Small factories keep asking us for a cart that takes parts from the store to the assembly benches, so that people stop pushing trolleys. I want a low-profile automated guided vehicle that follows magnetic tape on the floor and goes there and back without turning round. People set the load on its flat top: up to 100 kg, sometimes one box with a 200 x 200 mm foot, up to 250 mm high and up to 100 mm off centre. Speed is 0.5 to 4 km/h. We'd build 400 a year.

It parks under benches with 240 mm of clear height, and may be at most 950 long and 600 wide. It has to turn on the spot in a 1.1 m aisle. Floors are indoor concrete, mopped in the evening, with ramps up to 1:12. From full speed with a full load it must stop within 0.7 m on a dry floor. If power fails it must stop and stay put, also on a ramp, and with a flat battery one person must still be able to push it away. Whatever sticks out furthest at the ends gets kicked and trodden on: 250 N near a corner, inward or down, mustn't bend it.

Run it at 22.2 V, since that's what our chargers suit, with 300 W of drive power. It should last half a shift (4 hours, moving half of that time) and charge overnight. Two people must be able to lift it, so keep it under 50 kg. Aim for 1,200 euros to build one, and no more than 10,000 euros of tooling for the whole product. Our service people should get at everything inside with hand tools.

# The design

**What the route asks**

1. **Load cases.** I allow 44 kg for the cart, so with its load it weighs 144 kg, or 1,413 N.
   - A 1:12 ramp takes 118 N. Rolling drag, assumed at 2%, takes 28 N. Together 146 N, or 6.0 N m a wheel on 165 mm tyres.
   - Full speed is 1.11 m/s.
   - In a bad dip one drive wheel may carry half of the laden cart, about 700 N.

**Keeping grip under a load that comes and goes**

2. **Two driven wheels in the middle, four casters at the corners.** A steered wheel in front, with a fixed axle 300 behind the middle, would swing the far corner through a 1.5 m circle. Wheels at mid-length turn the cart about its own middle, and it drives alike both ways.

3. **The casters carry the load; springs press the drive wheels down.** Fixed drive wheels would hang in the air at the foot of a ramp: with casters 608 apart, the floor falls away by 304 x tan 2.4° = 13 mm. So each wheel rides on a swing arm, and its tyre can rise 14 and drop 19.
   - The spring gives 300 N at 100 from the pivot, and the axle is at 225: 133 N at the tyre. The wheel's own weight brings that to about 175 N.
   - Two tyres take 350 of the empty cart's 432 N, so the casters stay down. A much stronger spring would lift them.
   - The arm is 7.94 steel plate. With 700 N on the tyre it bends at the spring's hole: 700 x 125 / 499 mm³ = 175 MPa, or about 195 with the twist from the tyre's offset, against 235. Side forces and braking come on top of that: they are to be worked out, and the plate made thicker if they use up the rest.
   - A 100 kg box right in a rear corner puts about 95 kg on one caster, and a full stop, rear first, adds about 100 x 0.16 x 335 / 608 = 9. Casters of 80 kg would be 24 over their rating, so these are rated for 125. Even so, heavy loads belong near the middle.
   - On a side edge, 44 x 186 / 79 = 104 kg would tip the cart over. So beside each caster a short piece of the rails' tube is welded under the base as a glide, 11 above the floor. The cart then leans by some 8° and stands, with a box's middle 52 outside the glides and its own 244 inside: it takes 44 x 244 / 52 = 206 kg to go further, or about 150 with the casters swung outward. A ramp's crest takes up 53/12 = 4 of the 11, and its foot 37/12 = 3.

4. **Gearless hub motors.** An in-line gearmotor of 150 W is some 180 long. Two of them with 46 wide tyres leave about 74 between them, too little for the 110 wide battery. The hub motors' axles end 116 from the centreline.
   - Each gives 4.5 N m rated and 9 peak, so a laden ramp runs above the rating but below the peak.
   - At 129 rpm the tyre does 4 km/h.
   - The axle is C45, hollow for the leads, and clamped on two flats. There, 700 N x 56 mm gives 128 MPa.
   - Two 6203 bearings carry each wheel.

5. **Spring-applied brakes, 10 N m a wheel.** They bite whenever their current stops. They give 2 x 10 / 0.0825 = 242 N, which is 1.7 m/s². With 0.04 s of delay the cart stops in 0.41 m. The price is 32 W for as long as they are held off.

**A deck under 240 mm that bears one small box**

6. **Thin skin on ribs and posts.** A plain 4 mm deck would weigh 11.7 kg. A 1.9 mm skin with three hat ribs weighs about 7. The ribs stand on six posts, the posts on two rails, and these on the 2.66 mm base plate. The tyre's top reaches 179 and its housing is at 185, which leaves room for the ribs under a deck at 210.

7. **One lift-off cover.** Front, slope, deck and rear are one folded sheet, with two welded sides. Pressing or moulding it would use up the tooling budget several times over; laser and press brake need no tooling of its own. Eight screws from below hold it.

**Stopping for people**

8. **Look first, touch last.** Infrared sensors at both ends see 0.8 m ahead. If they miss something, a sliding bumper bar at each end opens two switches.

9. **One stop loop without software.** Power switch, emergency stop, brake levers and bumper switches hold a latch, which feeds two relays and the brakes. Only a fresh press of a green button sets it again.

10. **Three ways to free it.** After a bump, a green button lets it creep away. The power switch held left releases the brakes alone. With a flat battery, a latching lever on each brake is pulled up through the deck hatch.

**Power and leads**

11. **Battery of 18.4 Ah**, 408 Wh, with a 25 A fuse. At 5 A it charges in about 4 hours.

12. **Leads.** Motor and Hall leads leave through the axles with a free arch for the arm's travel. The cover's leads end in four plugs of different sizes on a panel under the hatch.

**How the pieces are made, at 400 carts a year**

- Cover, sides, ribs, caster seats, pivot brackets, battery tray and straps: laser-cut and bent steel, with straight bends only. Wheel housings and service panel: the same in 5052 aluminium.
- Rails, posts, cross members, spring bars and side glides: sawn stock, placed by pins in the base plate and by a jig.
- Hub shell and hub cover: sand-cast A356, with draft and fillets in the recesses, which stay as cast. Dies for two castings would break the tooling limit at 800 of each a year.
- Axles, pins, bumper bushes and spring seats: turned. Axle blocks and pin guides: milled.
- Bumper bars: sawn aluminium, drilled and tapped.
- Base plate, swing arms and other flat pieces: laser-cut. Springs: coiled. Circuit boards: reflow-soldered, with leaded parts soldered afterwards.
- Bought: motors' stators and magnets, brakes, tyres, casters, bearings, sensors, switches, display, relays and battery.

**Order of assembly**

1. Press studs and standoffs into the base, weld the chassis and coat it.
2. Build each motor on its axle, add the brake, and clamp the axle to its arm.
3. Pin the arms into their brackets, fit springs and housings, then screw on the casters.
4. Fit switches, boards, battery and service panel.
5. Weld and coat the cover; fit its lights, sensors, controls and bumpers.
6. Lower the cover, drive eight screws, and put in four plugs and two fuses through the hatch.

Service runs backwards: four plugs and eight screws free the cover. The battery needs the cover off, since it lies behind the hatch.

**Check against the brief**

- Height, length, width: met, 210 of 240, 838 of 950 and 530 of 600.
- Turning in 1.1 m: the corners sweep 992, so it fits. Laden, it probably needs more than rated torque; to be tested.
- 100 kg on 200 x 200, 100 off centre: met for the casters, standing on a level floor, at under 60 kg on any one of 125 kg rating. With a box 250 high all four stay down in a full stop, by estimate. The deck's stress is estimated at half of yield; to be tested.
- Speed: met at 4 km/h. Smooth running at 0.5 is to be tested.
- Stopping within 0.7 m: met by calculation on the level, 0.41 m front first and about 0.45 rear first, where the tyres bear less. At a friction of 0.6 that takes about 0.55 m. Down a 1:12 ramp a stop from full speed would take about 0.8 m, and rear first at a friction of 0.6 about 1.5 m, so between marks beside the tape the controller holds the cart to 2 km/h there. At a friction of 0.6 that leaves 1.2 - 0.8 = 0.4 m/s², and a stop in 0.4 m; the buyer has yet to be asked about the slower ramps and their marks.
- Ramps of 1:12: met on travel (13 of 14 up), on peak torque (6.0 of 9 N m) and on dry grip (146 of about 190 N); heating on long ramps and grip on wet ones are to be tested. At the ramp's foot the front tape sensor clears by only 12 - 97/12 = 4 mm.
- Holding without power: met on a dry ramp, which pulls with 118 N. The brakes hold 242, and the tyres grip with about 2 x 160 x 0.6 = 192. A wet ramp is to be tested.
- Pushing with a flat battery: missed when laden, since even a 200 wide box in the middle covers 30 of the hatch, and under a bench, which leaves only 30 above it. The levers' knobs lie 46 beyond the hatch's edge, so the reach is to be tested.
- 250 N at a bumper's end: the bar sees about 70 MPa and yields at some 240. The nearer pin takes 391 N at 38 mm from its guide, 457 MPa in toughened steel that yields at some 900. The screwed joint and the plastic guide are to be tested. Not shown yet is the cover's 1.9 wall, which takes 391 x 31 = 12 N m round a backing of only 60 x 26: work that out, and enlarge the backing if the sheet would bend.
- 22.2 V and 300 W: met, with two motors of 150 W.
- Four hours: brakes and electronics take about 47 W x 4 h, and the drive, at half efficiency, 62 W x 2 h: 312 of 408 Wh; to be tested. Overnight charging: met, in about 4 hours.
- Under 50 kg: met. The pieces add up to about 44; weigh the first one.
- Hand tools: met, but the cover's screws are underneath, so the cart has to be raised first.
- Mopped floors: each hub has a lip seal and an O-ring, and each wheel a housing; to be tested.
- Tape, both ways: a sensor at each end; to be tested.
- 1,200 euros and 10,000 of tooling: not costed; quotes must come in before release. Folded sheet, sawn stock, sand castings and bought units serve both, but with the scanners listed below the 1,200 will very likely be missed.

Weak spots, all still open:

- The bumpers' 8 mm can't stop the cart from full speed. The infrared sensors aren't safety-rated, so each site needs a risk assessment.
- About 20 kg on a side edge unloads the far casters. With 104 kg there, which is beyond its load, the cart stands on its glides with the far tyre in the air. Ask the buyer whether people may sit or load there; if so, the casters must stand further apart, in a wider body.
- A full stop of the empty cart, front first, lifts its tail for a moment, by some 15 mm. The brakes need a softer onset that still keeps the laden stop within 0.7 m.

To do next. The model that follows has neither of these yet, and both hold up its release:

1. Wire a safety-rated scanner at each end into the stop loop; its room beside the display and the charge socket is to be checked. That will very likely break the 1,200 euros, so the buyer must be asked.
2. Lead the brake levers by push-pull cable to a handle on the base plate, reached from an end, so that the cover still lifts off and the latched levers can be put back. Its room behind the bumper is to be checked.

design.py (build123d, millimetres) builds the pieces and their assembly, and ends with product, the parts list, where each made piece names the folder of its shop programs. Its other words: bodies: what moves as one, the first standing still; joins: how the copies of a body hold; joints: a tree, each at 0 in the pose drawn; holds_by: the pair that keeps a setting, or hand, or load; stops: copies that meet at the end of a range; followers: pushed along until they touch; rolls: how it runs on the floor; springs: their two ends; cables: drawn only; order: each copy with the way it comes from, and how far; show: about six seconds of the product at work; along: threaded on before the wire is fixed; carries: the load of its use; yearly: how many are made in a year; spec: the ratings, loads, sizes and flows of such a product; turn: leaves its place by turning; drives: what moves each axis; tools: tool points with their payload. Part 1 of 3:

FILE: design.py
"""Low-profile two-way AGV that follows magnetic tape: 100 kg on a flat deck, two braked hub motors on sprung arms, four casters."""

import math

from build123d import *


# Body; the front, with the slope and the display, looks toward -y
LENGTH, WIDTH, HEIGHT = 760, 530, 210
UNDERSIDE = 30
SLOPE = 55  # run and rise of the control panel
LIP = 12  # the base plate stands out past each end wall
THIN, THIN_R = 1.21, 1.3  # 18 gauge and its inner bend radius
SKIN, SKIN_R = 1.9, 2  # 14 gauge: with its stiffeners the deck takes 100 kg on 200 x 200 at half of yield
PLATE, PLATE_R = 2.66, 3.2  # 12 gauge
END, SIDE, CREASE = LENGTH / 2, WIDTH / 2, HEIGHT - SLOPE
FLOOR, CEILING = UNDERSIDE + PLATE, HEIGHT - SKIN
SIDE_FLANGE = 22
EDGE_BREAK = 0.3  # on the cut edges of base, glides, cover and bumper bars that a hand meets
COVER_SCREW_X, COVER_SCREW_Y = 252.5, (-330, -110, 140, 330)
TAB_H, TAB_SLOT, TAB_PLAY = 2.4, 3, 0.4  # a tab under each bumper bush locates the cover and leads a knock into the base
TAB_W = (40, 50)  # front and rear differ, so the cover fits one way only
HATCH_Y, HATCH_W, HATCH_L, HATCH_R, HATCH_GAP, HATCH_SCREW_X = -135, 170, 130, 5, 0.5, -72
HATCH_TAB_L, HATCH_TAB_W, HATCH_TAB_HOLE, TONGUE = 36, 30, 26, 7
NAIL_NOTCH, NAIL_NOTCH_Y = (2.5, 16), 30  # depth and length of the notch that the hatch is lifted by
STIFFENER_Y = (-224, -46, 167)  # the first two also bear the hatch
HAT_L, HAT_W, HAT_TROUGH, HAT_H = WIDTH - 2 * SKIN - 0.2, 62, 28, 20
CLEAR = {3: 3.4, 4: 4.5, 5: 5.5, 6: 6.6, 8: 8.4}  # clearance holes

# End walls, as seen from outside: across from the middle, and up from the floor
EYE_Z, EYE_X, EYE_THREAD = 122, (-229, -77, 77, 229), 18  # M18 x 1 infrared sensors
EYE_DEPTH = 41
LIGHT_X, LIGHT_L, LIGHT_H = 150, 82, 11
STUD_PITCH = (60, 25)
WINDOW_L, WINDOW_H, WINDOW_T, LIGHT_ROOM = 96, 35, 3, (84, 15)
DISPLAY_W, DISPLAY_Z, START_Z = 34, (55, 145), 73
DISPLAY_SCREW = (27, 100)
DISPLAY_RIM, DISPLAY_T, STRAP_W, DISPLAY_PAD_T, DISPLAY_PAD_GAP = 2, 14, 12, 3, 2.1
STRAP_DEPTH = DISPLAY_T + DISPLAY_PAD_GAP
BRACKET_SCREW_X, BRACKET_SCREW_Z = 40, (45, 60, 75)  # the front takes the lower two rows, the rear the upper two
BRACKET_W, BRACKET_Z, BRACKET_T, NOTCH_W, NOTCH_Z = 126, (33.5, 84), 4.76, 46, 50
TAPE_W, TAPE_Z, TAPE_PITCH = 120, 12, 13
TAPE_H, TAPE_T, TAPE_FOOT, TAPE_FOOT_T, TAPE_STUD_X, TAPE_PLAY = 33, 12, 18, 4, 50, 0.5
TAPE_FACE = SKIN + BRACKET_T + 2  # behind the wall's outside; the cover comes down past it
SOCKET_Z, SOCKET_THREAD, SOCKET_DEPTH = 93, 12, 20
REAR_BUTTON = (-145, 175)
CONTROL_UP, BUTTON_X, SELECTOR_X, STOP_X = 33, 98, 167, 227  # on the slope, up from the crease
BUTTON_THREAD, CONTROL_THREAD, CONTROL_DEPTH = 24, 22, 44  # 24 and 22 mm panel sizes
BUTTON_STROKE, STOP_STROKE, SELECTOR_THROW = 2.5, 4, 45  # the power switch turns right to run, and left to release the brakes
PANEL_PLAY = 0.4  # panel holes over their threads

# Bumpers; distances are outward from the end wall
BUMPER_Z, BUMPER_X, BUMPER_OUT = 47, 120, 39
BAR, BAR_R = 15.875, 1.5
BUSH_AF, BUSH_HEX, BUSH_THREAD = 15.875, 4, 12
BUMPER_STROKE, BUSH_TAIL, BUSH_BORE, BUSH_POCKET, BUSH_FLOOR = 8, 6.5, 8, 10.4, 2
PIN_D, PIN_HEAD, PIN_HEAD_H, PIN_THREAD, PIN_THREAD_L = 6.9, 12, 4, 5, 9
BAR_TAP_L, BAR_DRILL_L, BAR_RELIEF = 10.5, 12, (5.1, 1.5)  # the relief takes the run-out of the pin's thread
BACKING, BACKING_T = (60, 26), 4.76
GUIDE, GUIDE_SCREW_X = (31.75, 19.05, 21), 11.5
GUIDE_SLOT, GUIDE_LEAD = (9.6, 7.1), 0.4  # close in height; wide, so that the bar may cant by 2 degrees when one end is struck
BAR_BACK = BUMPER_OUT - BAR
BUSH_NOSE = BAR_BACK - BUMPER_STROKE
GUIDE_BACK = SKIN + BACKING_T + GUIDE[2]
BUMPER_SPRING = {"wire": 0.8, "outer": 10, "active_coils": 8, "free_length": 40, "fitted_length": BAR_BACK - BUSH_FLOOR}  # the bar trips at 35 N
SWITCH_GAP, SWITCH_TRAVEL = 2, 12  # with the bar home on its bushes, half of the plunger's travel is left
PLUNGER_L, SWITCH_BODY, SWITCH_HOLES = SWITCH_TRAVEL + 2, (16, 36, 10), (21, 31)
SWITCH_FACE = END - GUIDE_BACK - PIN_HEAD_H - SWITCH_GAP - PLUNGER_L

# Chassis
TUBE, TUBE_WALL, TUBE_R = 19.05, 1.6, 2.5
RAIL_X, RAIL_L, VENT, CAP_H = 80, 730, 4, 3
RAIL_TOP = FLOOR + TUBE
POST_L = CEILING - HAT_H - CAP_H - RAIL_TOP
PILOT, PILOT_L, PILOT_HOLE, RAIL_PILOT_Y, FORK_PILOT_Y, SPRING_BAR_PILOT = 5, 8, 5.2, 300, 14, 50  # flush studs in the base place and square what is welded to it
CASTER_X, CASTER_Y, CASTER_WHEEL, CASTER_TREAD, CASTER_GAP = 186, 296, 50, 23.5, 1.5
REAR_CASTER_Y = 312  # as far back as the bumper's guides allow, since the flat deck runs on to the rear wall
CASTER_TRAIL, CASTER_CROWN, CASTER_PLATE, CASTER_PITCH = 22, 1, (96, 70, 3), (78, 52)
CASTER_OPENING, SEAT_SPAN, SEAT_TAB, SEAT_PLAY = 108, 111, 20, 0.2
GLIDE_L = 30  # of rail tube, so the glides clear the floor by 11; the crest of a 1:12 ramp asks 4.4
WHEEL_OPENING, WHEEL_OPENING_X, BRAKE_OPENING, BRAKE_OPENING_X = (62, 168), 208, (50, 84), 172
HOUSING_X, HOUSING_HALF, HOUSING_TOP, HOUSING_SEAM = (175, 240), 89, 185, 2  # inside of the wheel housing
HOUSING_FOOT, HOUSING_STUD, HOUSING_ARCH = (44, 22), (218, 101), (104, 152)  # the arch clears the brake: width and top

# Suspension: the body stands on its four casters, and a spring presses each drive wheel's swing arm down
WHEEL_X, WHEEL_D, TYRE_W = 210, 165, 46
SHANK, SHANK_FLATS = 16, 13  # the axle's clamped end
ARM_W, ARM_T, ARM_CRANK, ARM_TAPER, ARM_TAIL = 48, 7.94, (52, 120), (145, 195), 17
PIVOT_X, PIVOT_Y, BOSS, BOSS_L, BOSS_BORE, BUSH_FLANGE = 162, 225, 22.225, 50, 14, 20
PIVOT_D, PIVOT_PLAY, PIVOT_THREAD, PIVOT_THREAD_L, PIVOT_HEAD, PIVOT_HEAD_H = 12, 0.05, 8, 15, 16, 6
FORK_GAP, FORK_L, FORK_OVER, FORK_TOP, FORK_HEEL = 52.6, 44, 13, 16, 14
BLOCK, BLOCK_CROWN, CLAMP_PITCH, CLAMP_NIP, SLOT_PLAY, DOWEL = (36, 60), 12, (22, 30), 0.4, 0.15, 4
DOWEL_SLOT, DOWEL_SLOT_DEPTH = (5, 4.04), 7  # one dowel places the block; the other, in this slot, only squares it
SPRING_X, SPRING_Y, SPRING_BAR = 2 * RAIL_X, 125, (19.05, 15.875)  # the spring's place, and the bar under it: width and height
SHOULDER_D, SHOULDER_L, SHOULDER_THREAD, SHOULDER_THREAD_L, SHOULDER_HEAD = 10, 80, 8, 13, (16, 7, 5)  # ISO 7379: head diameter, height and key
CUP_D, CUP_T, CUP_SPIGOT, CUP_SPIGOT_L, CUP_LEAD = 37, 3, 27.5, 6, 0.5  # the spring's seat and cap
CUP_PILOT, CUP_PILOT_L, CUP_BORE, CUP_PLAY, CUP_STEM = 20, 7, 16, 0.2, 23.5  # the seat's wide bore lets the arm swing past the screw
BUFFER_D, BUFFER_H, BUFFER_GRIP = 25, 10, 0.2  # a ring on the screw at each end of the arm's travel
AXLE_Z = WHEEL_D / 2
ARM_TOP = AXLE_Z - SHANK_FLATS / 2
CASTER_H = ARM_TOP - ARM_T
PIVOT_Z = CASTER_H - BOSS / 2
PIVOT_L = FORK_GAP + PLATE + 0.24
CROSS_Y = (STIFFENER_Y[0], PIVOT_Y - (FORK_L + TUBE) / 2)  # the rear ones back the pivot brackets
SPRING_BAR_TOP = FLOOR + SPRING_BAR[1]
CAP_Z = SPRING_BAR_TOP + SHOULDER_L - CUP_T
BUMP_BUFFER_Z = CAP_Z - CUP_STEM - BUFFER_H
# 16 N/mm and 300 N: with its wheel's own weight each tyre bears 175 N, together 80% of the empty cart, so the casters stay down
SUSPENSION_SPRING = {"wire": 4, "outer": 36, "active_coils": 5, "free_length": 65.5, "fitted_length": CAP_Z - ARM_TOP - CUP_T}


def swing(face, buffer):
    """Degrees that an arm turns, nose down, until its face at one height meets the rim of a buffer at another."""
    reach, rise = PIVOT_Y - SPRING_Y + BUFFER_D / 2, buffer - PIVOT_Z
    return round(math.degrees(math.asin((face - PIVOT_Z) / math.hypot(reach, rise)) - math.atan2(rise, reach)), 2)


# The tyre rises 14 and drops 19; the crest and the foot of a 1:12 ramp each ask 13
SWING = [swing(ARM_TOP + CUP_T + CUP_SPIGOT_L, BUMP_BUFFER_Z), swing(CASTER_H, SPRING_BAR_TOP + BUFFER_H)]

# Hub motor; z runs outboard from the middle of the tyre
BEARING_BORE, BEARING_D, BEARING_W = 17, 40, 12  # 6203
BEARING_SEAT, JOURNAL, END_FLOAT = BEARING_D - 0.02, BEARING_BORE - 0.01, 0.2  # N7 and retaining compound for the rings that turn, g6 for those that stand
INNER_BEARING, OUTER_BEARING = -30, 8
AXLE_ENDS, SHANK_END, AXLE_BORE = (-94, 19.5), -40, 8.5
COLLAR, STATOR_SEAT, STATOR_FLAT, STATOR_SHOULDER, SEAT_END = 22, 20, 9, -3, 7.5
LEAD_SLOT, LEAD_SLOT_Z = (14, 8), -10.5
PHASE_LEAD, HALL_LEAD = (4.5, 1.2), (2.5, -2.3)  # diameter, and place across the bore
STATOR_D, STACK, YOKE, COIL, COIL_H, SLOTS = 105, 22, (27, 33), (33.2, 48), 15, 27
RIM, RING_D, RING_Z, MAGNETS = 132, 116, (-14, 13), 30
HUB_D, HUB_OUT, SHELL_WEB, SHELL_ROOM, BEARING_RELIEF = 48, 25, 18, 108, 33
LID_D, LID_T, LID_HUB, LID_WEB, SPIGOT_END, SPIGOT_ROOM, SPIGOT_PLAY = 138, 4, -38, -22.5, -17.5, 107, 0.06
GROOVE_D, GROOVE_Z, GROOVE_W = 113.6, -21.3, 2  # for an O-ring of 113 x 1.5
SEAL_D, SEAL_W, SEAL_Z, LID_HOLE = 30, 5, -36, 20
LID_PCD, LID_SCREWS, LID_THREAD_L, LID_DRILL_L = 124, 6, 10, 13
CAST_R, CAST_DRAFT = 3, 0.5  # fillet, and lean of the as-cast walls
HALL_R, HALL_ARC, HALL_GAP, HALL_PAD_Y = (27, 51), 96, 2.2, 30.5  # the gap is to the coils
HALL_POST, HALL_POST_R, HALL_POST_ANGLES, HALL_HOLE = 5, 30, (60, 120), 2.2
HALL_BODY, HALL_NOTCH, HALL_LEG_R, HALL_LEG_PITCH, HALL_LEG_HOLE = (1.55, 4.1, 3.1), (1.8, 4.2, 5), 49.2, 1.27, 0.75  # TO-92S, in a notch of a slot's mouth
HALL_ANGLES = [90 + 3 * k * 360 / SLOTS for k in (-1, 0, 1)]  # every third slot: 240 electrical degrees
HALL_Z, FIRST_TOOTH = -COIL_H - HALL_GAP, 90 - 180 / SLOTS

# Brake, inboard of each motor: its springs apply it, and current or its hand lever releases it
BRAKE_D, BRAKE_Z, BRAKE_BORE, BRAKE_THROAT, BRAKE_PCD, BRAKE_TAP_L = 94, (-51, -29), 22, 57, 80, 8
DISC_D, DISC_Z, DISC_GAP, DISC_PLAY = 78, (-36, -32), 0.1, 0.2
BRAKE_HUB, HUB_FLATS, HUB_FLATS_END = 52, 46, -31  # four flats on the hub cover drive the disc
BRAKE_PLATE_T, BRAKE_PLATE_RIM, BRAKE_LEAD_Y = 4.76, 7.5, 38
ANCHOR_PITCH, ANCHOR_UP = 48, 6.5  # two screws tie the brake plate to the axle block
LEVER_R, LEVER_W, LEVER_T, LEVER_Z, LEVER_KNOB, LEVER_PLAY = (35, 115), 10, 3, -41.5, (12, 40), 0.1  # its knob lies beside the hatch
LEVER_REST, LEVER_THROW = 25, 20  # degrees above level; pulled up, it stays in a detent
FLATS_END = BRAKE_Z[0] - BRAKE_PLATE_T
BLOCK_X = WHEEL_X + FLATS_END - BLOCK[0] / 2

# Electrics
PCB, BOARD_HOLE, STANDOFF, SPACER = 1.6, 3.2, 12, 18
BOARD_Z = UNDERSIDE + STANDOFF
MAIN_AT, MAIN_SIZE = (-175, -190), (120, 90)
POWER_AT, POWER_SIZE = (175, -175), (120, 120)
DRIVER_AT, DRIVER_SIZE = (0, -110), (130, 100)
END_BOARD_Z, END_BOARD_SIZE, BOARD_MARGIN = 65, (124, 36), 5
BRIDGE_Y, HEAT_BLOCK, HEAT_SCREW_PITCH = 10, (108, 22, 7.94), 80
BATTERY, BATTERY_Y, BATTERY_PLUG, CHARGE_PLUG = (110, 180, 70), 60, (-36, -75), (36, -75)
TRAY_L, TRAY_H, HOLDER_W, HOLDER_FOOT, BATTERY_PLAY = 170, 22, 40, 22, 0.5
PAD_L, PAD_T, PAD_GAP, PAD_Y = 30, 4, 2.8, 68
RELAYS, RELAY_PITCH = ((36, -187), (-36, -187)), 40
SERVICE_HALF, SERVICE_L, SERVICE_TOP, SERVICE_SKIRT, SERVICE_LEG, SERVICE_FOOT = 91, 156, 135, 20, 40, 22  # the panel under the hatch
FUSES, FUSE_PITCH, FUSE_BODY = ((0, -15), (0, 15)), 54, (42, 16)  # main and charge, from the panel's middle
LINKS = {"front": (14, -50, -43), "control": (4, 50, -43), "rear": (12, -50, 43), "charge": (2, 50, 43)}  # the cover's plugs: pins and place
LINK_PITCH, LINK_W, LINK_WALL, LINK_Z, LINK_PLUG_H, CUTOUT_PLAY = 4.2, 9.6, 1, (-14, 10), 20, 0.2  # Mini-Fit
RESISTOR_AT, RESISTOR_HOLES = (0, -262), ((-19.85, -10.7), (19.85, 10.7))  # 50 W housing, holes 39.7 x 21.4
LOOM_X, LOOM_Z = 100, 57
CLIP_REACH = LOOM_X - RAIL_X - TUBE / 2
BATTERY_TOP = FLOOR + SKIN + BATTERY[2]
HOLDER_HALF = BATTERY[1] / 2 + BATTERY_PLAY
HOLDER_SCREW = HOLDER_HALF + HOLDER_FOOT - 8
END_BOARD_DEPTH = SKIN + BRACKET_T + SPACER
LIGHT_BOARD_DEPTH = SKIN + 2 * WINDOW_T + PCB

# Keyed connectors, header and plug mated: length, width, height
PLUGS = {"XH2": (7.4, 5.8, 10), "XH3": (9.9, 5.8, 10), "XH4": (12.4, 5.8, 10), "XH5": (14.9, 5.8, 10), "XH8": (22.4, 5.8, 10),
         "VH2": (7.9, 8.5, 16.5), "VH3": (11.8, 8.5, 16.5), "VH4": (15.8, 8.5, 16.5), "PUD14": (16, 8.3, 13), "PUD20": (22, 8.3, 13), "XT60": (15.6, 8.2, 24)}
HEAVY_PINS = {"VH2": (2, 3.96, 1.7), "VH3": (3, 3.96, 1.7), "VH4": (4, 3.96, 1.7), "XT60": (2, 7.2, 4.5)}  # count, pitch, hole
# On each board, by its use: kind, x, y; sockets of one kind on one board have the same voltages on the same pins
SOCKETS = {
    "main": {"front": ("PUD14", 25, -36), "rear": ("PUD14", 25, 36), "driver": ("PUD20", 44, 0), "supply": ("XH8", -25, -39), "front tape": ("XH4", 4, -39), "rear tape": ("XH4", 4, 39)},
    "power": {"feed": ("VH2", -50, -1), "controls": ("VH4", -47, -16), "coils": ("XH4", -48, -30), "main": ("XH8", -32, -52), "front left": ("XH2", -9, -52), "front right": ("XH2", 3, -52),
              "rear left": ("XH2", -42, 52), "rear right": ("XH2", -30, 52), "left brake": ("XH5", -13, 52), "right brake": ("XH5", 6, 52)},
    "driver": {"supply": ("XT60", 4, -40), "return": ("VH2", 40, -41), "main": ("PUD20", -38, -41), "left phases": ("VH3", -28, 38), "right phases": ("VH3", 28, 38),
               "left hall": ("XH5", -54, -31), "right hall": ("XH5", 54, -31)},
    "end": {"eye 1": ("XH3", 41, 11), "light 1": ("XH4", 28, 11), "eye 2": ("XH3", 15, 11), "display": ("XH5", 0, 11), "eye 3": ("XH3", -15, 11), "light 2": ("XH4", -28, 11),
            "eye 4": ("XH3", -41, 11), "trunk": ("PUD14", 0, -8), "button": ("XH2", -30, -10)},
}
LIGHT_SOCKET = ("XH4", 0, -12)  # on the back of the light board

# ISO sizes by thread: head diameter, head height, key
CAP_HEADS = {2: (3.8, 2, 1.5), 3: (5.5, 3, 2.5), 4: (7, 4, 3), 6: (10, 6, 5)}
BUTTON_HEADS = {3: (5.7, 1.65, 2), 4: (7.6, 2.2, 2.5), 5: (9.5, 2.75, 3), 6: (10.5, 3.3, 4)}
CLINCH = {3: (6.3, 1.5, 4.2), 5: (8.7, 2, 6.4), 6: (11, 4, 8.7)}  # body diameter, height, shank
STANDOFF_D, NUT_M8_H = 4.2, 6.8

FRONT_WALL = Plane((0, -END, 0), x_dir=(1, 0, 0), z_dir=(0, -1, 0))
REAR_WALL = Plane((0, END, 0), x_dir=(-1, 0, 0), z_dir=(0, 1, 0))
SLOPE_PANEL = Plane((0, -END, CREASE), x_dir=(1, 0, 0), z_dir=(0, -1, 1))
UP, DOWN = (Align.CENTER, Align.CENTER, Align.MIN), (Align.CENTER, Align.CENTER, Align.MAX)
BOTH = (-1, 1)


def corners(pitch_x, pitch_y, about=(0, 0)):
    """Four points on a rectangle."""
    return [(about[0] + i * pitch_x / 2, about[1] + j * pitch_y / 2) for i in BOTH for j in BOTH]


def polar(radius, angle):
    return radius * math.cos(math.radians(angle)), radius * math.sin(math.radians(angle))


def board_holes(size, about=(0, 0)):
    return corners(size[0] - 2 * BOARD_MARGIN, size[1] - 2 * BOARD_MARGIN, about)


CASTERS = [(i * CASTER_X, y) for y in (-CASTER_Y, REAR_CASTER_Y) for i in BOTH]
COVER_SCREWS = [(i * COVER_SCREW_X, y) for i in BOTH for y in COVER_SCREW_Y]
BOARD_POSTS = [*board_holes(MAIN_SIZE, MAIN_AT), *board_holes(POWER_SIZE, POWER_AT), *board_holes(DRIVER_SIZE, DRIVER_AT)]
SWITCH_POSTS = [(i * BUMPER_X, j * (SWITCH_FACE - y)) for j in BOTH for i in BOTH for y in SWITCH_HOLES]
HEAT_AT = (DRIVER_AT[0], DRIVER_AT[1] + BRIDGE_Y)
HEAT_SCREWS = [(HEAT_AT[0] + i * HEAT_SCREW_PITCH / 2, HEAT_AT[1]) for i in BOTH]
RESISTOR_POSTS = [(RESISTOR_AT[0] + x, RESISTOR_AT[1] + y) for x, y in RESISTOR_HOLES]
RELAY_STUDS, FUSE_STUDS = ([(x + i * pitch / 2, y) for x, y in places for i in BOTH] for places, pitch in ((RELAYS, RELAY_PITCH), (FUSES, FUSE_PITCH)))
STRAP_STUDS = [(0, BATTERY_Y + j * HOLDER_SCREW) for j in BOTH]
HOUSING_STUDS = corners(2 * HOUSING_STUD[0], 2 * HOUSING_STUD[1])
SERVICE_STUD_X = SERVICE_HALF + SERVICE_FOOT - 9
SERVICE_STUDS = [(i * SERVICE_STUD_X, HATCH_Y) for i in BOTH]
TAPE_STUDS = corners(2 * TAPE_STUD_X, 2 * (END - TAPE_FACE - TAPE_T) - TAPE_FOOT)
MOUNTING_STUDS = [*HOUSING_STUDS, *SERVICE_STUDS, *TAPE_STUDS]
PILOTS = [*corners(2 * RAIL_X, 2 * RAIL_PILOT_Y), *corners(2 * PIVOT_X, 2 * FORK_PILOT_Y, (0, PIVOT_Y)),
          *[(i * SPRING_X + j * SPRING_BAR_PILOT, SPRING_Y) for i in BOTH for j in BOTH]]
STUDS = [at for i in BOTH for at in corners(*STUD_PITCH, (i * LIGHT_X, EYE_Z))]
FRONT_BRACKET_SCREWS, REAR_BRACKET_SCREWS = ([(i * BRACKET_SCREW_X, z) for i in BOTH for z in rows] for rows in (BRACKET_SCREW_Z[:2], BRACKET_SCREW_Z[1:]))
DISPLAY_SCREWS = [(i * DISPLAY_SCREW[0], DISPLAY_SCREW[1]) for i in BOTH]
END_BOARD_POSTS = board_holes(END_BOARD_SIZE, (0, END_BOARD_Z))
BRACKET_TAPS = [*((i * BRACKET_SCREW_X, z) for i in BOTH for z in BRACKET_SCREW_Z), *END_BOARD_POSTS]
CLAMP_SCREWS = corners(*CLAMP_PITCH)
DOWELS = [(0, j * CLAMP_PITCH[1] / 2) for j in BOTH]
BLOCK_H = SHANK_FLATS + BLOCK_CROWN
ARM_TAPS = corners(*CLAMP_PITCH, (BLOCK_X, 0))
ARM_DOWELS = [(BLOCK_X + x, y) for x, y in DOWELS]
BRAKE_SCREWS = [polar(BRAKE_PCD / 2, 30 + 120 * k) for k in range(3)]
ANCHORS = [(i * ANCHOR_PITCH / 2, ANCHOR_UP) for i in BOTH]
GUIDE_SCREWS = [(i * GUIDE_SCREW_X, 0) for i in BOTH]
HALL_POSTS = [polar(HALL_POST_R, angle) for angle in HALL_POST_ANGLES]


def folded(points, t, r, plane):
    """Section of a bent sheet: one face runs through the points, and the metal lies to its left."""
    line = [Vector(*p) for p in points]
    ways = [(b - a).normalized() for a, b in zip(line, line[1:])]
    sides = [Vector(-w.Y, w.X) for w in ways]
    other = [p + (a + b) * t / (1 + a.dot(b)) for p, a, b in zip(line, [sides[0], *sides], [*sides, sides[-1]])]
    with BuildSketch(plane) as section:
        Polygon(*[(p.X, p.Y) for p in line + other[::-1]], align=None)
        for k in range(1, len(line) - 1):
            inner, outer = (other[k], line[k]) if ways[k - 1].cross(ways[k]).Z > 0 else (line[k], other[k])
            fillet(section.vertices().sort_by_distance(inner)[0], r)
            fillet(section.vertices().sort_by_distance(outer)[0], r + t)
    return section.sketch


def half_section(points, rounds=()):
    """Half of a round piece as (diameter, z) points; rounds: (point, radius)."""
    with BuildSketch(Plane.XZ) as section:
        Polygon(*[(d / 2, z) for d, z in points], align=None)
        for (d, z), radius in rounds:
            fillet(section.vertices().sort_by_distance((d / 2, z, 0))[0], radius)
    return section.sketch


def flats(across, sides=6, z=0):
    with BuildSketch(Plane.XY.offset(z)) as shape:
        RegularPolygon(across / 2, sides, major_radius=False)
    return shape.sketch


def display_outline(grow, z=0):
    """Square at the top, round at the bottom."""
    low, high = DISPLAY_Z[0] + DISPLAY_W / 2, DISPLAY_Z[1] + grow
    with BuildSketch(Plane.XY.offset(z)) as shape:
        with Locations((0, low)):
            Rectangle(DISPLAY_W + 2 * grow, high - low, align=(Align.CENTER, Align.MIN))
            Circle(DISPLAY_W / 2 + grow)
        fillet(shape.vertices().group_by(Axis.Y)[-1], 1 + grow)
    return shape.sketch


# ---- Cover

def cover_sheet():
    """Front wall, slope, deck and rear wall in one sheet."""
    profile = [(END, FLOOR), (END, HEIGHT), (SLOPE - END, HEIGHT), (-END, CREASE), (-END, FLOOR)]
    with BuildPart() as cover:
        extrude(folded(profile, SKIN, SKIN_R, Plane.YZ), SIDE, both=True)
        for wall, width in zip((FRONT_WALL, REAR_WALL), TAB_W):
            with BuildSketch(wall):
                with Locations(*[(i * BUMPER_X, FLOOR - TAB_H / 2) for i in BOTH]):
                    Rectangle(width, TAB_H)
            extrude(amount=-SKIN)
        with BuildSketch(FRONT_WALL, REAR_WALL):
            with Locations(*[(x, EYE_Z) for x in EYE_X]):
                Circle((EYE_THREAD + PANEL_PLAY) / 2)
            with Locations(*[(i * LIGHT_X, EYE_Z) for i in BOTH]):
                SlotOverall(LIGHT_L, LIGHT_H)
            with Locations(*STUDS):
                Circle(3 / 2)
            with Locations(*[(i * BUMPER_X, BUMPER_Z) for i in BOTH]):
                Circle((BUSH_THREAD + PANEL_PLAY) / 2)
        extrude(amount=-SKIN, mode=Mode.SUBTRACT)
        with BuildSketch(FRONT_WALL):
            add(display_outline(0))
            with Locations(*FRONT_BRACKET_SCREWS, *DISPLAY_SCREWS):
                Circle(CLEAR[3] / 2)
        extrude(amount=-SKIN, mode=Mode.SUBTRACT)
        with BuildSketch(REAR_WALL):
            with Locations(*REAR_BRACKET_SCREWS):
                Circle(CLEAR[3] / 2)
            with Locations((0, SOCKET_Z)):
                Circle((SOCKET_THREAD + PANEL_PLAY) / 2)
            with Locations(REAR_BUTTON):
                Circle((BUTTON_THREAD + PANEL_PLAY) / 2)
        extrude(amount=-SKIN, mode=Mode.SUBTRACT)
        with BuildSketch(SLOPE_PANEL):
            with Locations((BUTTON_X, CONTROL_UP)):
                Circle((BUTTON_THREAD + PANEL_PLAY) / 2)
            with Locations((SELECTOR_X, CONTROL_UP), (STOP_X, CONTROL_UP)):
                Circle((CONTROL_THREAD + PANEL_PLAY) / 2)
        extrude(amount=-SKIN, mode=Mode.SUBTRACT)
        with BuildSketch(Plane.XY.offset(HEIGHT)):
            with Locations((0, HATCH_Y)):
                RectangleRounded(HATCH_W, HATCH_L, HATCH_R)
        extrude(amount=-SKIN, mode=Mode.SUBTRACT)
    return cover.part


def make_cover():
    """Its edges are broken by hand when the seams are dressed: along both sides, round the windows and the display, on both faces of the hatch opening, and at the tips of the tabs."""
    with BuildPart() as cover:
        add(cover_sheet())
        ceiling = cover.faces().filter_by(Plane.XY).sort_by(Axis.Z)[-2]
        outside = [face for face in cover.faces() if face.bounding_box().size.X > SIDE and face.normal_at().dot(face.center() - Vector(0, 0, FLOOR)) > SKIN]
        seams = [edge for face in outside for edge in face.edges() if abs(edge.center().X) > SIDE - EDGE_BREAK]
        openings = [rim for face in (*outside, ceiling) for rim in face.inner_wires() if rim.length > 2 * LIGHT_L]
        chamfer(seams + [edge for rim in openings for edge in rim.edges()], EDGE_BREAK)
        chamfer(cover.edges().group_by(Axis.Z)[0], EDGE_BREAK)
    return cover.part


def make_right_side():
    """Fills the cover's profile; its outer face is x = 0."""
    mitre = SKIN * math.tan(math.radians(22.5))
    inside = END - SKIN
    with BuildPart() as side:
        extrude(folded([(-SIDE_FLANGE, FLOOR), (0, FLOOR), (0, HEIGHT)], SKIN, SKIN_R, Plane.XZ), END, both=True)
        with BuildSketch(Plane.YZ) as outline:
            Polygon((-inside, 0), (inside, 0), (inside, CEILING), (SLOPE - END + mitre, CEILING), (-inside, CREASE - mitre), align=None)
            fillet(outline.vertices().filter_by_position(Axis.Y, FLOOR, HEIGHT), SKIN_R)
        extrude(amount=-SIDE_FLANGE, mode=Mode.INTERSECT)
        with Locations(*[(COVER_SCREW_X - SIDE, y, FLOOR) for y in COVER_SCREW_Y]):
            Cylinder(CLINCH[5][2] / 2, SKIN, align=UP, mode=Mode.SUBTRACT)
    return side.part


def make_left_side():
    with BuildPart() as side:
        add(make_right_side())
        mirror(about=Plane.YZ, mode=Mode.REPLACE)
    return side.part


def make_stiffener():
    """Hat section, spot-welded under the deck, which is z = 0."""
    brim, trough, depth = HAT_W / 2, HAT_TROUGH / 2, THIN - HAT_H
    with BuildPart() as hat:
        extrude(folded([(brim, 0), (trough, 0), (trough, depth), (-trough, depth), (-trough, 0), (-brim, 0)], THIN, THIN_R, Plane.YZ), HAT_L / 2, both=True)
    return hat.part


HATCH_HOLE, HATCH_SINK = 4, 6.7  # ISO 10642 M3; the wide hole leaves a land in the thin sheet


def make_hatch():
    with BuildPart() as hatch:
        with BuildSketch():
            RectangleRounded(HATCH_W - 2 * HATCH_GAP, HATCH_L - 2 * HATCH_GAP, HATCH_R - HATCH_GAP)
            with Locations((HATCH_GAP - HATCH_W / 2, NAIL_NOTCH_Y)):
                RectangleRounded(2 * NAIL_NOTCH[0], NAIL_NOTCH[1], 2, mode=Mode.SUBTRACT)
        extrude(amount=SKIN)
        with Locations((HATCH_SCREW_X, 0, SKIN)):
            CounterSinkHole(HATCH_HOLE / 2, HATCH_SINK / 2, counter_sink_angle=90)
    return hatch.part


def make_hatch_tab():
    """Under the deck it carries the hatch's nut; under the hatch it is the tongue."""
    with BuildPart() as tab:
        with BuildSketch():
            RectangleRounded(HATCH_TAB_L, HATCH_TAB_W, 3, align=(Align.MIN, Align.CENTER))
            with Locations((HATCH_TAB_HOLE, 0)):
                Circle(CLINCH[3][2] / 2, mode=Mode.SUBTRACT)
        extrude(amount=SKIN)
    return tab.part


def make_light_window():
    with BuildPart() as window:
        with BuildSketch():
            RectangleRounded(WINDOW_L, WINDOW_H, 3)
            with Locations(*corners(*STUD_PITCH)):
                Circle(CLEAR[3] / 2, mode=Mode.SUBTRACT)
        extrude(amount=WINDOW_T)
    return window.part


def make_light_spacer():
    """Keeps the LEDs off the window, and clears the pins of the socket."""
    with BuildPart() as spacer:
        add(make_light_window())
        with BuildSketch():
            RectangleRounded(*LIGHT_ROOM, 2)
            with Locations((LIGHT_SOCKET[1], LIGHT_SOCKET[2] / 2)):
                RectangleRounded(PLUGS[LIGHT_SOCKET[0]][0], 5 - LIGHT_SOCKET[2], 2)
        extrude(amount=WINDOW_T, mode=Mode.SUBTRACT)
    return spacer.part


def make_sensor_bracket():
    """Carries the end board; y is the height above the floor."""
    with BuildPart() as bracket:
        with BuildSketch() as outline:
            with Locations((0, BRACKET_Z[0])):
                Rectangle(BRACKET_W, BRACKET_Z[1] - BRACKET_Z[0], align=(Align.CENTER, Align.MIN))
            with Locations((0, NOTCH_Z)):
                Rectangle(NOTCH_W, BRACKET_Z[1], align=(Align.CENTER, Align.MIN), mode=Mode.SUBTRACT)
            fillet(outline.vertices(), 3)
        extrude(amount=BRACKET_T)
        with Locations(*BRACKET_TAPS):
            Hole(3 / 2)
    return bracket.part


def make_display_strap():
    """Presses the display, through a pad, against the wall's inside, which is z = 0."""
    trough, brim = DISPLAY_W / 2 + DISPLAY_RIM + 0.4, DISPLAY_SCREW[0] + 5
    with BuildPart() as strap:
        extrude(folded([(brim, 0), (trough, 0), (trough, -STRAP_DEPTH), (-trough, -STRAP_DEPTH), (-trough, 0), (-brim, 0)], SKIN, SKIN_R, Plane.XZ), STRAP_W / 2, both=True)
        with Locations(*[(x, 0) for x, z in DISPLAY_SCREWS]):
            Hole(CLINCH[3][2] / 2)
    return strap.part


def make_display_pad():
    with BuildPart() as pad:
        with BuildSketch():
            RectangleRounded(DISPLAY_W - 2, STRAP_W, 2)
        extrude(amount=DISPLAY_PAD_T)
    return pad.part


# ---- Bumper

def make_bumper_bar():
    """Its back is z = 0, and +y is up."""
    with BuildPart() as bar:
        with BuildSketch(Plane.YZ):
            RectangleRounded(BAR, BAR, BAR_R, align=(Align.CENTER, Align.MIN))
        extrude(amount=SIDE, both=True)
        chamfer(bar.faces().filter_by(Plane.YZ).edges(), EDGE_BREAK)
        with Locations(*[(i * BUMPER_X, 0) for i in BOTH]):
            Cylinder(PIN_THREAD / 2, BAR_TAP_L, align=UP, mode=Mode.SUBTRACT)
            Cylinder(4.2 / 2, BAR_DRILL_L, align=UP, mode=Mode.SUBTRACT)
            Cylinder(BAR_RELIEF[0] / 2, BAR_RELIEF[1], align=UP, mode=Mode.SUBTRACT)
    return bar.part


def make_bush_backing():
    """Tapped for a bush and its pin guide, it spreads their load over the wall."""
    with BuildPart() as backing:
        with BuildSketch():
            RectangleRounded(*BACKING, 4)
        extrude(amount=BACKING_T)
        Hole(BUSH_THREAD / 2)
        with Locations(*GUIDE_SCREWS):
            Hole(4 / 2)
    return backing.part


def make_pin_guide():
    """The bumper pin's dry bearing; z = 0 lies on the backing."""
    with BuildPart() as guide:
        Box(*GUIDE, align=UP)
        with BuildSketch():
            SlotOverall(*GUIDE_SLOT)
        extrude(amount=GUIDE[2], mode=Mode.SUBTRACT)
        chamfer(guide.faces().sort_by(Axis.Z)[-1].inner_wires()[0].edges(), GUIDE_LEAD)
        with Locations(*GUIDE_SCREWS):
            Hole(CLEAR[4] / 2, 2 * GUIDE[2])
    return guide.part


BUSH_BARREL = 12
BUSH_OUTLINE = [(BUSH_THREAD - 2, -BUSH_TAIL), (BUSH_THREAD, 1 - BUSH_TAIL), (BUSH_THREAD, 0), (19, 0), (19, BUSH_HEX - 1), (15, BUSH_HEX),
                (BUSH_BARREL, BUSH_HEX), (BUSH_BARREL, BUSH_NOSE - 0.3), (BUSH_BARREL - 0.6, BUSH_NOSE)]


def make_bumper_bush():
    """Hexagon bush, M12 x 1, that seats a spring and stops the bar; z = 0 bears on the wall."""
    with BuildPart() as bush:
        revolve(half_section([(0, -BUSH_TAIL), *BUSH_OUTLINE, (0, BUSH_NOSE)]))
        extrude(flats(BUSH_AF), BUSH_NOSE, both=True, mode=Mode.INTERSECT)
        with Locations((0, 0, BUSH_NOSE)):
            CounterBoreHole(BUSH_BORE / 2, BUSH_POCKET / 2, BUSH_NOSE - BUSH_FLOOR)
    return bush.part


PIN_L = GUIDE_BACK + BAR_BACK
PIN_OUTLINE = [(PIN_HEAD - 1, -PIN_HEAD_H), (PIN_HEAD, 0.5 - PIN_HEAD_H), (PIN_HEAD, 0), (PIN_D, 0), (PIN_D, PIN_L - 0.1), (PIN_D - 0.2, PIN_L),
               (PIN_THREAD, PIN_L), (PIN_THREAD, PIN_L + PIN_THREAD_L - 0.6), (PIN_THREAD - 1.2, PIN_L + PIN_THREAD_L)]
PIN_KEY, PIN_KEY_L, PIN_PILOT, PIN_PILOT_L = 2.5, 2.5, 2.55, 3.5


def make_bumper_pin():
    """Its head is the bumper's outer stop and works the switch; z = 0 is under the head."""
    with BuildPart() as pin:
        revolve(half_section([(PIN_PILOT, -PIN_HEAD_H), *PIN_OUTLINE, (0, PIN_L + PIN_THREAD_L),
                              (0, PIN_PILOT_L - PIN_HEAD_H + 0.3 * PIN_PILOT), (PIN_PILOT, PIN_PILOT_L - PIN_HEAD_H)]))
        extrude(flats(PIN_KEY, z=-PIN_HEAD_H), PIN_KEY_L, mode=Mode.SUBTRACT)
    return pin.part


def make_bumper_spring():
    with BuildPart() as spring:
        Cylinder(BUMPER_SPRING["outer"] / 2, BUMPER_SPRING["fitted_length"], align=UP)
        Hole(BUMPER_SPRING["outer"] / 2 - BUMPER_SPRING["wire"])
    return spring.part


# ---- Chassis

def handled_rims(face):
    """The base plate's outline, and its openings for wheels, casters, tape sensors and tabs."""
    return [wire for wire in face.wires() if wire.length > 2 * min(TAB_W)]


def make_base_plate():
    with BuildPart() as base:
        with BuildSketch():
            RectangleRounded(WIDTH, LENGTH + 2 * LIP, 1)
            with Locations(*CASTERS):
                RectangleRounded(CASTER_OPENING, CASTER_OPENING, 12, mode=Mode.SUBTRACT)
                Rectangle(SEAT_TAB + 2 * SEAT_PLAY, SEAT_SPAN + 2 * (PLATE + SEAT_PLAY), mode=Mode.SUBTRACT)
            for size, x in ((WHEEL_OPENING, WHEEL_OPENING_X), (BRAKE_OPENING, BRAKE_OPENING_X)):
                with Locations(*[(i * x, 0) for i in BOTH]):
                    RectangleRounded(*size, 6, mode=Mode.SUBTRACT)
            with Locations(*[(0, j * (END - TAPE_FACE - TAPE_T / 2)) for j in BOTH]):
                Rectangle(TAPE_W + 2 * TAPE_PLAY, TAPE_T + 2 * TAPE_PLAY, mode=Mode.SUBTRACT)
            for j, width in zip(BOTH, TAB_W):
                with Locations(*[(i * BUMPER_X, j * (END - SKIN - TAB_PLAY + TAB_SLOT / 2)) for i in BOTH]):
                    Rectangle(width + 2 * TAB_PLAY, TAB_SLOT, mode=Mode.SUBTRACT)
            with Locations(*COVER_SCREWS):
                Circle(CLEAR[5] / 2, mode=Mode.SUBTRACT)
            with Locations(*HEAT_SCREWS):
                Circle(CLEAR[4] / 2, mode=Mode.SUBTRACT)
            with Locations(*BOARD_POSTS, *SWITCH_POSTS, *RESISTOR_POSTS):
                Circle(STANDOFF_D / 2, mode=Mode.SUBTRACT)
            for d, places in ((4, RELAY_STUDS + MOUNTING_STUDS), (5, STRAP_STUDS), (PILOT, PILOTS)):
                with Locations(*places):
                    Circle(d / 2, mode=Mode.SUBTRACT)
        extrude(amount=PLATE)
        underside, top = base.faces().filter_by(Plane.XY).sort_by(Axis.Z)
        chamfer([edge for rim in (*handled_rims(underside), top.outer_wire()) for edge in rim.edges()], EDGE_BREAK)
    return base.part


def square_tube(length):
    with BuildPart() as tube:
        with BuildSketch():
            RectangleRounded(TUBE, TUBE, TUBE_R)
            RectangleRounded(TUBE - 2 * TUBE_WALL, TUBE - 2 * TUBE_WALL, TUBE_R - TUBE_WALL, mode=Mode.SUBTRACT)
        extrude(amount=length / 2, both=True)
    return tube.part


def make_rail():
    """Its lower wall, at -y, goes over two pilot pins."""
    with BuildPart() as rail:
        add(square_tube(RAIL_L))
        with Locations(Plane.XZ), Locations(*[(0, j * RAIL_PILOT_Y) for j in BOTH]):
            Cylinder(PILOT_HOLE / 2, TUBE, align=UP, mode=Mode.SUBTRACT)
    return rail.part


def make_post():
    return square_tube(POST_L)


CROSS_L = 2 * RAIL_X - TUBE


def make_cross_member():
    """Between the rails it is welded shut at both ends, so it has a vent."""
    with BuildPart() as member:
        add(square_tube(CROSS_L))
        with Locations(Plane.XZ):
            Cylinder(VENT / 2, TUBE, align=DOWN, mode=Mode.SUBTRACT)
    return member.part


def make_spring_bar():
    """Solid, and welded to base and rail: it takes the pull of the spring's screw. It lies along z, and +y is up."""
    with BuildPart() as bar:
        Box(*SPRING_BAR, CROSS_L)
        with Locations(Plane.XZ):
            Hole(SHOULDER_THREAD / 2)
            with Locations(*[(0, j * SPRING_BAR_PILOT) for j in BOTH]):
                Hole(PILOT_HOLE / 2)
    return bar.part


def make_caster_seat():
    """Bridges an opening in the base, where two tabs place it; the caster bears on z = 0."""
    half, foot = SEAT_SPAN / 2, FLOOR - CASTER_H
    with BuildPart() as seat:
        extrude(folded([(-half, foot), (-half, 0), (half, 0), (half, foot)], PLATE, PLATE_R, Plane.YZ), CASTER_PLATE[0] / 2, both=True)
        with Locations(*[(0, j * (half + PLATE / 2), foot) for j in BOTH]):
            Box(SEAT_TAB, PLATE, TAB_H, align=DOWN)
        with Locations(*corners(*CASTER_PITCH)):
            Hole(CLINCH[6][2] / 2)
    return seat.part


def make_side_glide():
    """Lies under the base plate beside a caster, and catches the cart when a side edge is overloaded."""
    with BuildPart() as glide:
        add(square_tube(GLIDE_L))
        chamfer([edge for end in glide.faces().filter_by(Plane.XY) for edge in end.outer_wire().edges()], EDGE_BREAK)
    return glide.part


PIVOT_EYE = PIVOT_THREAD + 0.1


def make_pivot_bracket():
    """About the pivot's axis, x; the pin's head lies at +x and its nut at -x."""
    half, foot = FORK_GAP / 2, FLOOR - PIVOT_Z
    lug = [(FORK_L / 2, foot), (FORK_L / 2, foot + FORK_HEEL), (FORK_TOP / 2, FORK_OVER)]
    with BuildPart() as bracket:
        extrude(folded([(half, FORK_OVER), (half, foot + PLATE), (-half, foot + PLATE), (-half, FORK_OVER)], PLATE, PLATE_R, Plane.XZ), FORK_L / 2, both=True)
        with BuildSketch(Plane.YZ) as outline:
            Polygon(*lug, *[(-y, z) for y, z in lug[::-1]], align=None)
            fillet(outline.vertices().group_by(Axis.Y)[-1], 8)
        extrude(amount=FORK_GAP, both=True, mode=Mode.INTERSECT)
        with Locations(Plane.YZ):
            Cylinder(PIVOT_D / 2, FORK_GAP, align=UP, mode=Mode.SUBTRACT)
            Cylinder(PIVOT_EYE / 2, FORK_GAP, align=DOWN, mode=Mode.SUBTRACT)
        with Locations(*[(0, j * FORK_PILOT_Y) for j in BOTH]):
            Hole(PILOT_HOLE / 2)
    return bracket.part


def make_wheel_housing():
    """Keeps what the tyre throws off the electrics; the cover's side closes it outboard."""
    inner, outer = HOUSING_X
    half, toe = HOUSING_HALF, HOUSING_HALF + HOUSING_FOOT[1]
    arch = [(-toe, FLOOR), (-half, FLOOR), (-half, HOUSING_TOP), (half, HOUSING_TOP), (half, FLOOR), (toe, FLOOR)]
    with BuildPart() as housing:
        extrude(folded(arch, THIN, THIN_R, Plane.YZ.offset(outer)), inner + HOUSING_SEAM - outer)
        with Locations((outer - HOUSING_FOOT[0], 0, FLOOR)):
            Box(outer, 2 * toe, THIN + THIN_R + 1.5, align=(Align.MAX, Align.CENTER, Align.MIN), mode=Mode.SUBTRACT)
        fillet([e for e in housing.edges().filter_by(Axis.Z) if abs(e.center().Y) > toe - 1], 4)
        extrude(folded([(inner, FLOOR + 1), (inner, HOUSING_TOP), (outer, HOUSING_TOP)], THIN, THIN_R, Plane.XZ), half - HOUSING_SEAM, both=True)
        with BuildSketch(Plane.YZ.offset(inner)):
            SlotOverall(2 * HOUSING_ARCH[1], HOUSING_ARCH[0], rotation=90)
        extrude(amount=-THIN, mode=Mode.SUBTRACT)
        with Locations(*[(x, y, FLOOR) for x, y in HOUSING_STUDS[2:]]):
            Cylinder(CLEAR[4] / 2, THIN, align=UP, mode=Mode.SUBTRACT)
    return housing.part


def link_length(pins):
    return LINK_PITCH * pins / 2 + 1.2

def make_service_panel():
    """Stands under the hatch: it roofs the driver and the relays, and carries the fuses and the sockets for the cover's leads. Its top is z = 0."""
    half, toe, foot = SERVICE_HALF, SERVICE_HALF + SERVICE_FOOT, FLOOR - SERVICE_TOP
    with BuildPart() as panel:
        extrude(folded([(-toe, foot), (-half, foot), (-half, -SKIN), (half, -SKIN), (half, foot), (toe, foot)], SKIN, SKIN_R, Plane.XZ), SERVICE_L / 2, both=True)
        with BuildSketch(Plane.YZ) as legs:
            Rectangle(SERVICE_L, 2 * SERVICE_SKIRT)
            Rectangle(SERVICE_LEG, 2 * SERVICE_TOP)
            fillet(legs.vertices(), 6)
        extrude(amount=toe, both=True, mode=Mode.INTERSECT)
        fillet([e for e in panel.edges().filter_by(Axis.Z) if abs(e.center().X) > toe - 1], 4)
        with BuildSketch():
            with Locations(*FUSES):
                Rectangle(FUSE_BODY[0] + CUTOUT_PLAY, FUSE_BODY[1] + CUTOUT_PLAY)
            with Locations(*FUSE_STUDS):
                Circle(4 / 2)
            for pins, x, y in LINKS.values():
                with Locations((x, y)):
                    Rectangle(link_length(pins) + 6 * LINK_WALL + CUTOUT_PLAY, LINK_W + 2 * LINK_WALL + CUTOUT_PLAY)
        extrude(amount=-SKIN, mode=Mode.SUBTRACT)
        with Locations(*[(i * SERVICE_STUD_X, 0, foot) for i in BOTH]):
            Cylinder(CLEAR[4] / 2, SKIN, align=UP, mode=Mode.SUBTRACT)
    return panel.part


def make_battery_tray():
    """Two tongues go over the strap's studs and place it."""
    half = BATTERY[0] / 2 + BATTERY_PLAY
    with BuildPart() as tray:
        extrude(folded([(half, TRAY_H), (half, SKIN), (-half, SKIN), (-half, TRAY_H)], SKIN, SKIN_R, Plane.XZ), TRAY_L / 2, both=True)
        fillet(tray.edges().filter_by(Axis.X).group_by(Axis.Z)[-1], 4)
        with BuildSketch():
            RectangleRounded(HOLDER_W, 2 * (HOLDER_HALF + HOLDER_FOOT), 4)
        extrude(amount=SKIN)
        with Locations(*[(0, j * HOLDER_SCREW) for j in BOTH]):
            Hole(CLEAR[5] / 2)
    return tray.part


STRAP_H = BATTERY[2] + PAD_GAP


def make_battery_strap():
    toe = HOLDER_HALF + HOLDER_FOOT
    with BuildPart() as strap:
        extrude(folded([(-toe, 0), (-HOLDER_HALF, 0), (-HOLDER_HALF, STRAP_H), (HOLDER_HALF, STRAP_H), (HOLDER_HALF, 0), (toe, 0)], SKIN, SKIN_R, Plane.YZ), HOLDER_W / 2, both=True)
        fillet([e for e in strap.edges().filter_by(Axis.Z) if abs(e.center().Y) > toe - 1], 4)
        with Locations(*[(0, j * HOLDER_SCREW) for j in BOTH]):
            Hole(CLEAR[5] / 2)
    return strap.part


def make_battery_pad():
    with BuildPart() as pad:
        with BuildSketch():
            RectangleRounded(HOLDER_W - 4, PAD_L, 3)
        extrude(amount=PAD_T)
    return pad.part


def make_heat_block():
    """Leads the driver's heat into the base plate."""
    with BuildPart() as block:
        with BuildSketch():
            RectangleRounded(*HEAT_BLOCK[:2], 3)
        extrude(amount=HEAT_BLOCK[2])
        with Locations(*[(i * HEAT_SCREW_PITCH / 2, 0) for i in BOTH]):
            Hole(4 / 2)
    return block.part


# ---- Suspension

def make_swing_arm():
    """The right arm, in the cart's x and y, about its middle plane; turned over, it is the left one. It is widest under the spring."""
    inner, outer, nose, tail = BLOCK_X - BLOCK[0] / 2, BLOCK_X + BLOCK[0] / 2 - 0.5, -BLOCK[1] / 2, PIVOT_Y + ARM_TAIL
    waist = [PIVOT_X + i * ARM_W / 2 for i in BOTH]
    with BuildPart() as arm:
        with BuildSketch() as outline:
            Polygon((inner, nose), (outer, nose), (outer, ARM_CRANK[0]), (waist[1], ARM_CRANK[1]), (waist[1], tail), (waist[0], tail),
                    (waist[0], ARM_TAPER[1]), (inner, ARM_TAPER[0]), align=None)
            fillet(outline.vertices(), 5)
            with Locations((SPRING_X, SPRING_Y)):
                Circle((CUP_PILOT + CUP_PLAY) / 2, mode=Mode.SUBTRACT)
        extrude(amount=ARM_T / 2, both=True)
        for d, places in ((6, ARM_TAPS), (DOWEL - 0.02, ARM_DOWELS)):
            with Locations(*places):
                Hole(d / 2)
    return arm.part


def spigot(d, root, tip):
    """Points of a spigot from its root to its lead-in."""
    return [(d, root), (d, tip - math.copysign(CUP_LEAD, tip - root)), (d - 2 * CUP_LEAD, tip)]


SEAT_TOP = [(CUP_D, CUP_T), *spigot(CUP_SPIGOT, CUP_T, CUP_T + CUP_SPIGOT_L)]
SEAT_BOTTOM = [(CUP_D, 0), *spigot(CUP_PILOT, 0, -CUP_PILOT_L)]


def make_spring_seat():
    """Its pilot sits in the arm, whose top is z = 0; its spigot centres the spring and meets the upper buffer."""
    with BuildPart() as seat:
        revolve(half_section([(0, -CUP_PILOT_L), *SEAT_BOTTOM[::-1], *SEAT_TOP, (0, CUP_T + CUP_SPIGOT_L)]))
        Hole(CUP_BORE / 2)
    return seat.part


CAP_OUTLINE = [(CUP_D, 0), *spigot(CUP_SPIGOT, 0, CUP_SPIGOT_L), *spigot(BUFFER_D, CUP_SPIGOT_L, CUP_STEM)]


def make_spring_cap():
    """Under the screw's head; the spring bears on z = 0, and the stem backs the upper buffer."""
    with BuildPart() as cap:
        revolve(half_section([(0, -CUP_T), (CUP_D, -CUP_T), *CAP_OUTLINE, (0, CUP_STEM)]))
        Hole((SHOULDER_D + CUP_PLAY) / 2)
    return cap.part


def make_suspension_spring():
    with BuildPart() as spring:
        Cylinder(SUSPENSION_SPRING["outer"] / 2, SUSPENSION_SPRING["fitted_length"], align=UP)
        Hole(SUSPENSION_SPRING["outer"] / 2 - SUSPENSION_SPRING["wire"])
    return spring.part


def make_pivot_boss():
    with BuildPart() as boss:
        Box(BOSS, BOSS, BOSS_L)
        with Locations((0, 0, BOSS_L / 2), Location((0, 0, -BOSS_L / 2), (180, 0, 0))):
            CounterSinkHole(BOSS_BORE / 2, BOSS_BORE / 2 + 0.5, BOSS_L, counter_sink_angle=90)
    return boss.part


PIVOT_OUTLINE = [(PIVOT_HEAD - 1, -PIVOT_HEAD_H), (PIVOT_HEAD, 0.5 - PIVOT_HEAD_H), (PIVOT_HEAD, 0), (PIVOT_D - PIVOT_PLAY, 0), (PIVOT_D - PIVOT_PLAY, PIVOT_L - 0.3),
                 (PIVOT_D - PIVOT_PLAY - 0.6, PIVOT_L), (PIVOT_THREAD, PIVOT_L), (PIVOT_THREAD, PIVOT_L + PIVOT_THREAD_L - 1), (PIVOT_THREAD - 2, PIVOT_L + PIVOT_THREAD_L)]
PIVOT_KEY, PIVOT_KEY_L, PIVOT_PILOT, PIVOT_PILOT_L = 5, 4, 5.1, 5


def make_pivot_pin():
    """Its shoulder is drawn against one lug, so the bracket isn't squeezed; z = 0 is under the head."""
    with BuildPart() as pin:
        revolve(half_section([(PIVOT_PILOT, -PIVOT_HEAD_H), *PIVOT_OUTLINE, (0, PIVOT_L + PIVOT_THREAD_L),
                              (0, PIVOT_PILOT_L - PIVOT_HEAD_H + 0.3 * PIVOT_PILOT), (PIVOT_PILOT, PIVOT_PILOT_L - PIVOT_HEAD_H)]))
        extrude(flats(PIVOT_KEY, z=-PIVOT_HEAD_H), PIVOT_KEY_L, mode=Mode.SUBTRACT)
    return pin.part


SLOT_W, SLOT_LEAD = SHANK + SLOT_PLAY, 0.5


def make_axle_block():
    """A cap that squeezes the axle's flats onto the arm, whose top is z = 0."""
    with BuildPart() as block:
        with Locations((0, 0, CLAMP_NIP)):
            Box(*BLOCK, BLOCK_H - CLAMP_NIP, align=UP)
        Box(BLOCK[0], SLOT_W, SHANK_FLATS, align=UP, mode=Mode.SUBTRACT)
        chamfer(block.edges().filter_by(Axis.X).group_by(Axis.Z)[0].sort_by(Axis.Y)[1:3], SLOT_LEAD)
        with Locations(*CLAMP_SCREWS):
            Hole(CLEAR[6] / 2)
        with Locations(DOWELS[0]):
            Hole((DOWEL + 0.02) / 2)
        with BuildSketch(Plane.XY.offset(CLAMP_NIP)):
            with Locations(DOWELS[1]):
                SlotOverall(*DOWEL_SLOT, rotation=90)
        extrude(amount=DOWEL_SLOT_DEPTH, mode=Mode.SUBTRACT)
        with Locations(Plane.YZ), Locations(*[(y, SHANK_FLATS / 2 + up) for y, up in ANCHORS]):
            Hole(CLEAR[4] / 2)
    return block.part


def make_brake_plate():
    """Centred by the axle, it carries the brake and leads its torque into the axle block."""
    with BuildPart() as plate:
        with BuildSketch():
            Polygon(*BRAKE_SCREWS, align=None)
            offset(amount=BRAKE_PLATE_RIM)
            Circle((SHANK + 0.3) / 2, mode=Mode.SUBTRACT)
            with Locations(*BRAKE_SCREWS):
                Circle(CLEAR[4] / 2, mode=Mode.SUBTRACT)
        extrude(amount=BRAKE_PLATE_T)
        with Locations(*ANCHORS):
            Hole(4 / 2)
    return plate.part


# ---- Hub motor

COLLAR_Z, STATOR_FIT = INNER_BEARING + BEARING_W, STATOR_SEAT + 0.03  # p6
AXLE_OUTLINE = [(SHANK - 1, AXLE_ENDS[0]), (SHANK, AXLE_ENDS[0] + 0.5), (SHANK, SHANK_END - 1.5), (JOURNAL, SHANK_END), (JOURNAL, COLLAR_Z), (COLLAR, COLLAR_Z),
                (COLLAR, STATOR_SHOULDER), (STATOR_FIT, STATOR_SHOULDER), (STATOR_FIT, SEAT_END - 0.5), (STATOR_SEAT - 1, SEAT_END), (JOURNAL, SEAT_END),
                (JOURNAL, AXLE_ENDS[1] - 0.5), (BEARING_BORE - 1, AXLE_ENDS[1])]


def make_axle():
    """Fixed and hollow; +y is up, where the leads come out."""
    with BuildPart() as axle:
        revolve(half_section([(AXLE_BORE, AXLE_ENDS[0]), *AXLE_OUTLINE, (AXLE_BORE, AXLE_ENDS[1])]))
        with Locations(*[(0, j * (SHANK_FLATS + 4) / 2, FLATS_END) for j in BOTH]):
            Box(SHANK, 4, FLATS_END - AXLE_ENDS[0], align=DOWN, mode=Mode.SUBTRACT)
        with Locations((0, STATOR_FLAT + 2, STATOR_SHOULDER)):
            Box(STATOR_SEAT, 4, SEAT_END - STATOR_SHOULDER, align=UP, mode=Mode.SUBTRACT)
        with BuildSketch(Plane.ZX):
            with Locations((LEAD_SLOT_Z, 0)):
                SlotOverall(*LEAD_SLOT)
        extrude(amount=COLLAR, mode=Mode.SUBTRACT)
    return axle.part


RIM_Z, SEAT_FLOOR = TYRE_W / 2, OUTER_BEARING + BEARING_W
SHELL_RECESS = [(HUB_D, OUTER_BEARING), (HUB_D + 2 * CAST_DRAFT, SHELL_WEB), (SHELL_ROOM - 2 * CAST_DRAFT, SHELL_WEB), (SHELL_ROOM, RING_Z[1])]  # stays as cast
SHELL_SEAT = [(BEARING_D + 1, OUTER_BEARING), (BEARING_SEAT, OUTER_BEARING + 0.5), (BEARING_SEAT, SEAT_FLOOR), (BEARING_RELIEF, SEAT_FLOOR), (BEARING_RELIEF, SEAT_FLOOR + 1)]
SHELL_BORE = [(RING_D + 1.2, -RIM_Z), (RING_D, 1 - RIM_Z), (RING_D, RING_Z[1])]
SHELL_BACK = [(HUB_D, HUB_OUT), (HUB_D + 4, RIM_Z), (RIM - 2, RIM_Z), (RIM, RIM_Z - 1)]
